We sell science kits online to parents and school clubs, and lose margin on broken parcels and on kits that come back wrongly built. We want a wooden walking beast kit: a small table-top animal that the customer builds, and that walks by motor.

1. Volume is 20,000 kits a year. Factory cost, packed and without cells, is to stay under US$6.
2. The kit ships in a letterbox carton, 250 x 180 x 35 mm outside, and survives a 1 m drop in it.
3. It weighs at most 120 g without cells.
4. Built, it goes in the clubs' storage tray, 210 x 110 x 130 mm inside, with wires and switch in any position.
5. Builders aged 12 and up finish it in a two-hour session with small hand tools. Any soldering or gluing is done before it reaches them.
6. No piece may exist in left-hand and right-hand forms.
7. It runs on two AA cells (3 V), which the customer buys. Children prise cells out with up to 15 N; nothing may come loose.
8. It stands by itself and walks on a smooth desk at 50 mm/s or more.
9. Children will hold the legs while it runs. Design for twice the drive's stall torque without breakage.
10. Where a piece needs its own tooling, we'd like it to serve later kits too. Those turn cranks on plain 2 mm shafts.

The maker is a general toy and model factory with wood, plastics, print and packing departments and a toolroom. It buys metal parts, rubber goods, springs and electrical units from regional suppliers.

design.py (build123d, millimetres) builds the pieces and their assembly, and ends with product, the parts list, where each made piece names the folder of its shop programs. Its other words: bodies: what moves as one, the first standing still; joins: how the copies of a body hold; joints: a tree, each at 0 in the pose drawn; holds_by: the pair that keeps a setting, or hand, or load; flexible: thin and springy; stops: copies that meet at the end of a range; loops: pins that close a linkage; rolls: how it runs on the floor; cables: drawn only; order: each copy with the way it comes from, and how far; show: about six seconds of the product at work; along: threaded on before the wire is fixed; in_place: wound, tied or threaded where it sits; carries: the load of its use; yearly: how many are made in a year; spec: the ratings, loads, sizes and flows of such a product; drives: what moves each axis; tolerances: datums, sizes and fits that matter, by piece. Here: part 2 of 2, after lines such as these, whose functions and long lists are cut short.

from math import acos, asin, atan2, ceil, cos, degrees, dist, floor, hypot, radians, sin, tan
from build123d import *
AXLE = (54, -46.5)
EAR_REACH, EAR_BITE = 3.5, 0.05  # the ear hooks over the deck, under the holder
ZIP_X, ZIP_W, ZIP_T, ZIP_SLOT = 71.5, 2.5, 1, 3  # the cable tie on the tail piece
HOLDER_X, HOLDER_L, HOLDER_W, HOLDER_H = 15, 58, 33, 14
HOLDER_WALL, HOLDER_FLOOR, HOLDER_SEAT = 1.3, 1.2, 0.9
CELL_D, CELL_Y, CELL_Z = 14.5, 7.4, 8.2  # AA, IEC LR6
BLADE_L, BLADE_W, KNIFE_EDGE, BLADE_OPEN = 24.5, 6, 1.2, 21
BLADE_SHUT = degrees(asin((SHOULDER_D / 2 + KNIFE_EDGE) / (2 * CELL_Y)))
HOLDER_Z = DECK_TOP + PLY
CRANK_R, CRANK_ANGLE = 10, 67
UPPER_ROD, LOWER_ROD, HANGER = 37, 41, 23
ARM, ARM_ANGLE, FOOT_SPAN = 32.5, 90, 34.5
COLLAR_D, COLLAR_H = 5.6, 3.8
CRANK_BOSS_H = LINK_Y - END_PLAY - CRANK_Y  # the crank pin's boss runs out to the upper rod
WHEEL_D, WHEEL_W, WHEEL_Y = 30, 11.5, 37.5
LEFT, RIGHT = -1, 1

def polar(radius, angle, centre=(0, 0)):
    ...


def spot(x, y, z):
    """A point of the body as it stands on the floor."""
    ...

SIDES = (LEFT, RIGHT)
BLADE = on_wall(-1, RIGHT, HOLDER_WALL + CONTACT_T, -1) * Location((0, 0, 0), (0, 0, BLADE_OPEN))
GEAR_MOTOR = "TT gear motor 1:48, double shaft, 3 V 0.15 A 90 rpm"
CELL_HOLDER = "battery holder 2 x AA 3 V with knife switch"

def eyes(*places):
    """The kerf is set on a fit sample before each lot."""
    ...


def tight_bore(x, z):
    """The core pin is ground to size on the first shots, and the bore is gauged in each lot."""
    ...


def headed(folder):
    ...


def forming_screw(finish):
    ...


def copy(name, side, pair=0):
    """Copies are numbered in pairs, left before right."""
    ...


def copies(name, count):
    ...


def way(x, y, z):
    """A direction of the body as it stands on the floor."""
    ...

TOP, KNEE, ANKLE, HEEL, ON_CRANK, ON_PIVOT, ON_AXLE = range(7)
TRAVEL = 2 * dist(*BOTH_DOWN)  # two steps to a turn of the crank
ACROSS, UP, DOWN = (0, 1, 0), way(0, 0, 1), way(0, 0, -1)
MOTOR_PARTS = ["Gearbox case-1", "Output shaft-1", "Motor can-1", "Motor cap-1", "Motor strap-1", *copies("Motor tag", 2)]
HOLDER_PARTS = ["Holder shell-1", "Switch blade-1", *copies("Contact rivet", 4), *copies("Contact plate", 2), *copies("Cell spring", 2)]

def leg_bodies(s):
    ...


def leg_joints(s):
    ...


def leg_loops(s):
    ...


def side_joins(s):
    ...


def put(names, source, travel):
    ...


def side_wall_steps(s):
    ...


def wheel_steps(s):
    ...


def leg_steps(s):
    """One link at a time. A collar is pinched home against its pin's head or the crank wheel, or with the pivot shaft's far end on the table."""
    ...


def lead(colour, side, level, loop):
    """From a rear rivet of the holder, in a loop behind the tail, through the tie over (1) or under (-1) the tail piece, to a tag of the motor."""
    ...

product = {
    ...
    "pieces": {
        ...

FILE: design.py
        "Foot pad": {"folder": "foot_pad", "material": "rubber", "finish": "black rubber"},
        "Spacer": {"folder": "spacer", "material": "PP", "finish": "white plastic"},
        "Sleeve": {"folder": "sleeve", "material": "PP", "finish": "black plastic"},
        "Joint pin": headed("joint_pin"),
        "Heel pin": headed("heel_pin"),
        "Crank pin": headed("crank_pin"),
        "Pivot shaft": headed("pivot_shaft"),
        "Rear axle": {"folder": "rear_axle", "material": "stainless steel 304", "finish": "stainless steel"},
        "Motor bolt": {"bought": "ISO7045 M2.5x30"},
        "Washer": {"bought": "ISO7089 M2.5"},
        "Lock nut": {"bought": "ISO10511 M2.5"},
        "Holder nut": {"bought": "ISO4032 M2.5"},
        "Bracket screw": forming_screw("nickel"),
        "Crank screw": forming_screw("blackened steel"),  # only keeps the wheel on; the flats carry the torque
        "Holder screw": {"bought": "ISO7045 M2.5x6", "finish": "blackened steel"},
        "Deck screw": {"bought": "ISO7045 M2.5x25", "finish": "blackened steel"},
        "Brace screw": {"bought": "ISO7380 M2.5x20", "finish": "blackened steel"},
        "Cable tie": {"bought": f"cable tie {ZIP_W} x 60", "material": "PA6", "finish": "black plastic", "flexible": True},
        "Gearbox case": {"bought": GEAR_MOTOR, "material": "ABS", "finish": "#f5d313 plastic", "grams": 12},
        "Output shaft": {"bought": GEAR_MOTOR, "material": "acetal (POM)", "finish": "white plastic", "grams": 1.5},
        "Motor can": {"bought": GEAR_MOTOR, "material": "steel DC01", "finish": "zinc steel", "grams": 15},
        "Motor cap": {"bought": GEAR_MOTOR, "material": "PA6", "finish": "dark grey plastic", "grams": 1.5},
        "Motor strap": {"bought": GEAR_MOTOR, "material": "PVC", "finish": "clear", "grams": 0.5},
        "Motor tag": {"bought": GEAR_MOTOR, "material": "brass C260", "finish": "brass"},
        "Holder shell": {"bought": CELL_HOLDER, "material": "ABS", "finish": "black plastic", "grams": 8},
        "Contact rivet": {"bought": CELL_HOLDER, "material": "brass C260", "finish": "brass", "grams": 0.2},
        "Contact plate": {"bought": CELL_HOLDER, "material": "brass C260", "finish": "nickel"},
        "Cell spring": {"bought": CELL_HOLDER, "material": "spring steel", "finish": "nickel"},
        "Switch blade": {"bought": CELL_HOLDER, "material": "brass C260", "finish": "nickel", "grams": 0.5},
    },
    "tolerances": {
        "Upper plate": eyes((0, 0), (-ARM, 0), polar(ARM, 180 - ARM_ANGLE)),
        "Foot plate": eyes((0, 0), (FOOT_SPAN, 0)),
        "Hanging link": eyes((0, 0), (HANGER, 0)),
        "Upper rod": eyes((0, 0), (UPPER_ROD, 0)),
        "Lower rod": eyes((0, 0), (LOWER_ROD, 0)),
        "Collar": tight_bore(0, COLLAR_H / 2),
        "Wheel hub": tight_bore(0, WHEEL_W / 2),
        "Crank wheel": tight_bore(CRANK_R, CRANK_BOSS_H / 2),
    },
    # The pivot shaft and the spacers are free to turn, and are shut in endwise by the collars; they are listed with the frame
    "bodies": {
        "frame": [],
        "crank": ["Output shaft-1", *[name for s in SIDES for name in (copy("Crank wheel", s), copy("Crank screw", s), copy("Crank pin", s), copy("Collar", s, ON_CRANK))]],
        **leg_bodies(LEFT),
        **leg_bodies(RIGHT),
        "rear wheels": ["Rear axle-1", *[name for s in SIDES for name in (copy("Wheel hub", s), copy("Tyre", s), copy("Collar", s, ON_AXLE))]],
        "switch": ["Switch blade-1"],
    },
    "joins": [*side_joins(LEFT), *side_joins(RIGHT), ["Riser-1", "Deck-1", "glue"], ["Cable tie-1", "Tail piece-1", "tie"]],
    "joints": [
        {"name": "crank", "type": "hinge", "on": "frame", "moves": "crank", "at": spot(0, 0, 0), "axis": ACROSS},
        *leg_joints(LEFT),
        *leg_joints(RIGHT),
        {"name": "rear axle", "type": "hinge", "on": "frame", "moves": "rear wheels", "at": spot(AXLE[0], 0, AXLE[1]), "axis": ACROSS},
        {"name": "switch", "type": "hinge", "on": "frame", "moves": "switch", "at": tuple(BLADE.position), "axis": way(-1, 0, 0),
         "range": [BLADE_SHUT - BLADE_OPEN, 145], "holds_by": ["Switch blade-1", "Contact rivet-2"]},
    ],
    "stops": [{"joint": "switch", "at": BLADE_SHUT - BLADE_OPEN, "between": ["Switch blade-1", "Contact rivet-1"]}],
    "loops": [*leg_loops(LEFT), *leg_loops(RIGHT)],
    "drives": [{"joint": "crank", "by": ["Gearbox case-1", "Output shaft-1"], "rated": 0.013, "peak": 0.039, "speed": 540}],
    "rolls": {"along": [-1, 0, 0], "wheels": [["rear axle", "Tyre-1"], ["rear axle", "Tyre-2"]]},
    # One rail: two AA cells in series, 3 V, 0.15 A running and 1.2 A stalled. The knife switch links the cells at the
    # holder's front wall and is the only stop; the cells are alkaline, and there is no fuse. Red lead (plus) and black lead
    # (minus), 26 AWG for 2.2 A, come soldered to the motor's tags, red below: the maker does that on the open motor and runs it
    # for direction. They pass through no hole, so motor and holder go in and come out as a wired pair. The tie takes their pull.
    "cables": [
        lead("red", LEFT, -1, [((87, -7.4, 18.5), (1, 0, -0.2)), ((100.5, -7.4, 7), (0, 0, -1)), ((90, -7, -2), (-1, 0.3, -0.1))]),
        lead("black", RIGHT, 1, [((92, 0, 18.3), (1, -0.2, -0.1)), ((104.5, 0, 8.5), (0, 0, -1)), ((92, 0, 0.3), (-1, 0, 0))]),
    ],
    "order": [
        # The holder lies beside the motor on its leads until the frame is closed
        {"put": MOTOR_PARTS},
        *side_wall_steps(RIGHT),
        put(["Tail piece-1"], (0, LEFT, 0), 25),
        {"put": ["Cable tie-1"], "in_place": "tied"},
        *side_wall_steps(LEFT),
        # The pivot shaft lines the two noses up before the bolts are tightened
        put(["Pivot shaft-1"], (0, LEFT, 0), 65),
        put(copies("Washer", 2), (0, LEFT, 0), 10),
        put(copies("Motor bolt", 2), (0, LEFT, 0), 35),
        put(copies("Lock nut", 2), (0, RIGHT, 0), 10),
        {"group": "holder", "steps": [
            {"put": ["Deck-1"]},
            put(["Riser-1"], UP, 10),
            put(["Holder nut-1"], DOWN, 10),
            put(HOLDER_PARTS, UP, 10),
            put(["Holder screw-1"], UP, 25),
        ]},
        put(["Sleeve-2"], UP, 15),
        {"put": ["@holder"], "path": [way(EAR_REACH + 1, 0, 0), way(0, 0, 25)]},
        put(["Deck screw-1"], UP, 45),
        put(["Washer-3"], DOWN, 12),
        put(["Lock nut-4"], DOWN, 12),
        put(["Brace-1"], way(-1, 0, 0), 10),
        put(["Brace screw-1"], way(-1, 0, 0), 25),
        put(["Sleeve-1"], way(1, 0, 0), 20),
        put(["Brace-2"], way(1, 0, 0), 10),
        put(["Lock nut-3"], way(1, 0, 0), 10),
        *leg_steps(LEFT),
        *leg_steps(RIGHT),
        put(["Rear axle-1"], (0, LEFT, 0), 65),
        *wheel_steps(LEFT),
        *wheel_steps(RIGHT),
    ],
    "show": [
        {"move": {"switch": BLADE_SHUT - BLADE_OPEN}, "seconds": 0.6},
        {"move": {"crank": 6 * 360, "roll": 6 * TRAVEL}, "seconds": 4.8, "steady": True},
        {"move": {"switch": 70}, "seconds": 0.6},
    ],
    "carries": [{"on": ["Holder shell-1"], "newtons": 0.5}],  # its two cells
    # The mass is an estimate, without cells; the loads are twice the motor's stall on 3 V, and a cell being prised out
    "spec": {"grams": 107, "volts": 3, "watts": 0.5, "loads": [
        {"joint": "crank", "newton_metres": 0.078},
        {"on": "Holder shell-1", "newtons": 15, "way": UP, "at": spot(HOLDER_X + HOLDER_WALL, 0, HOLDER_Z + CELL_Z)},
    ]},
}
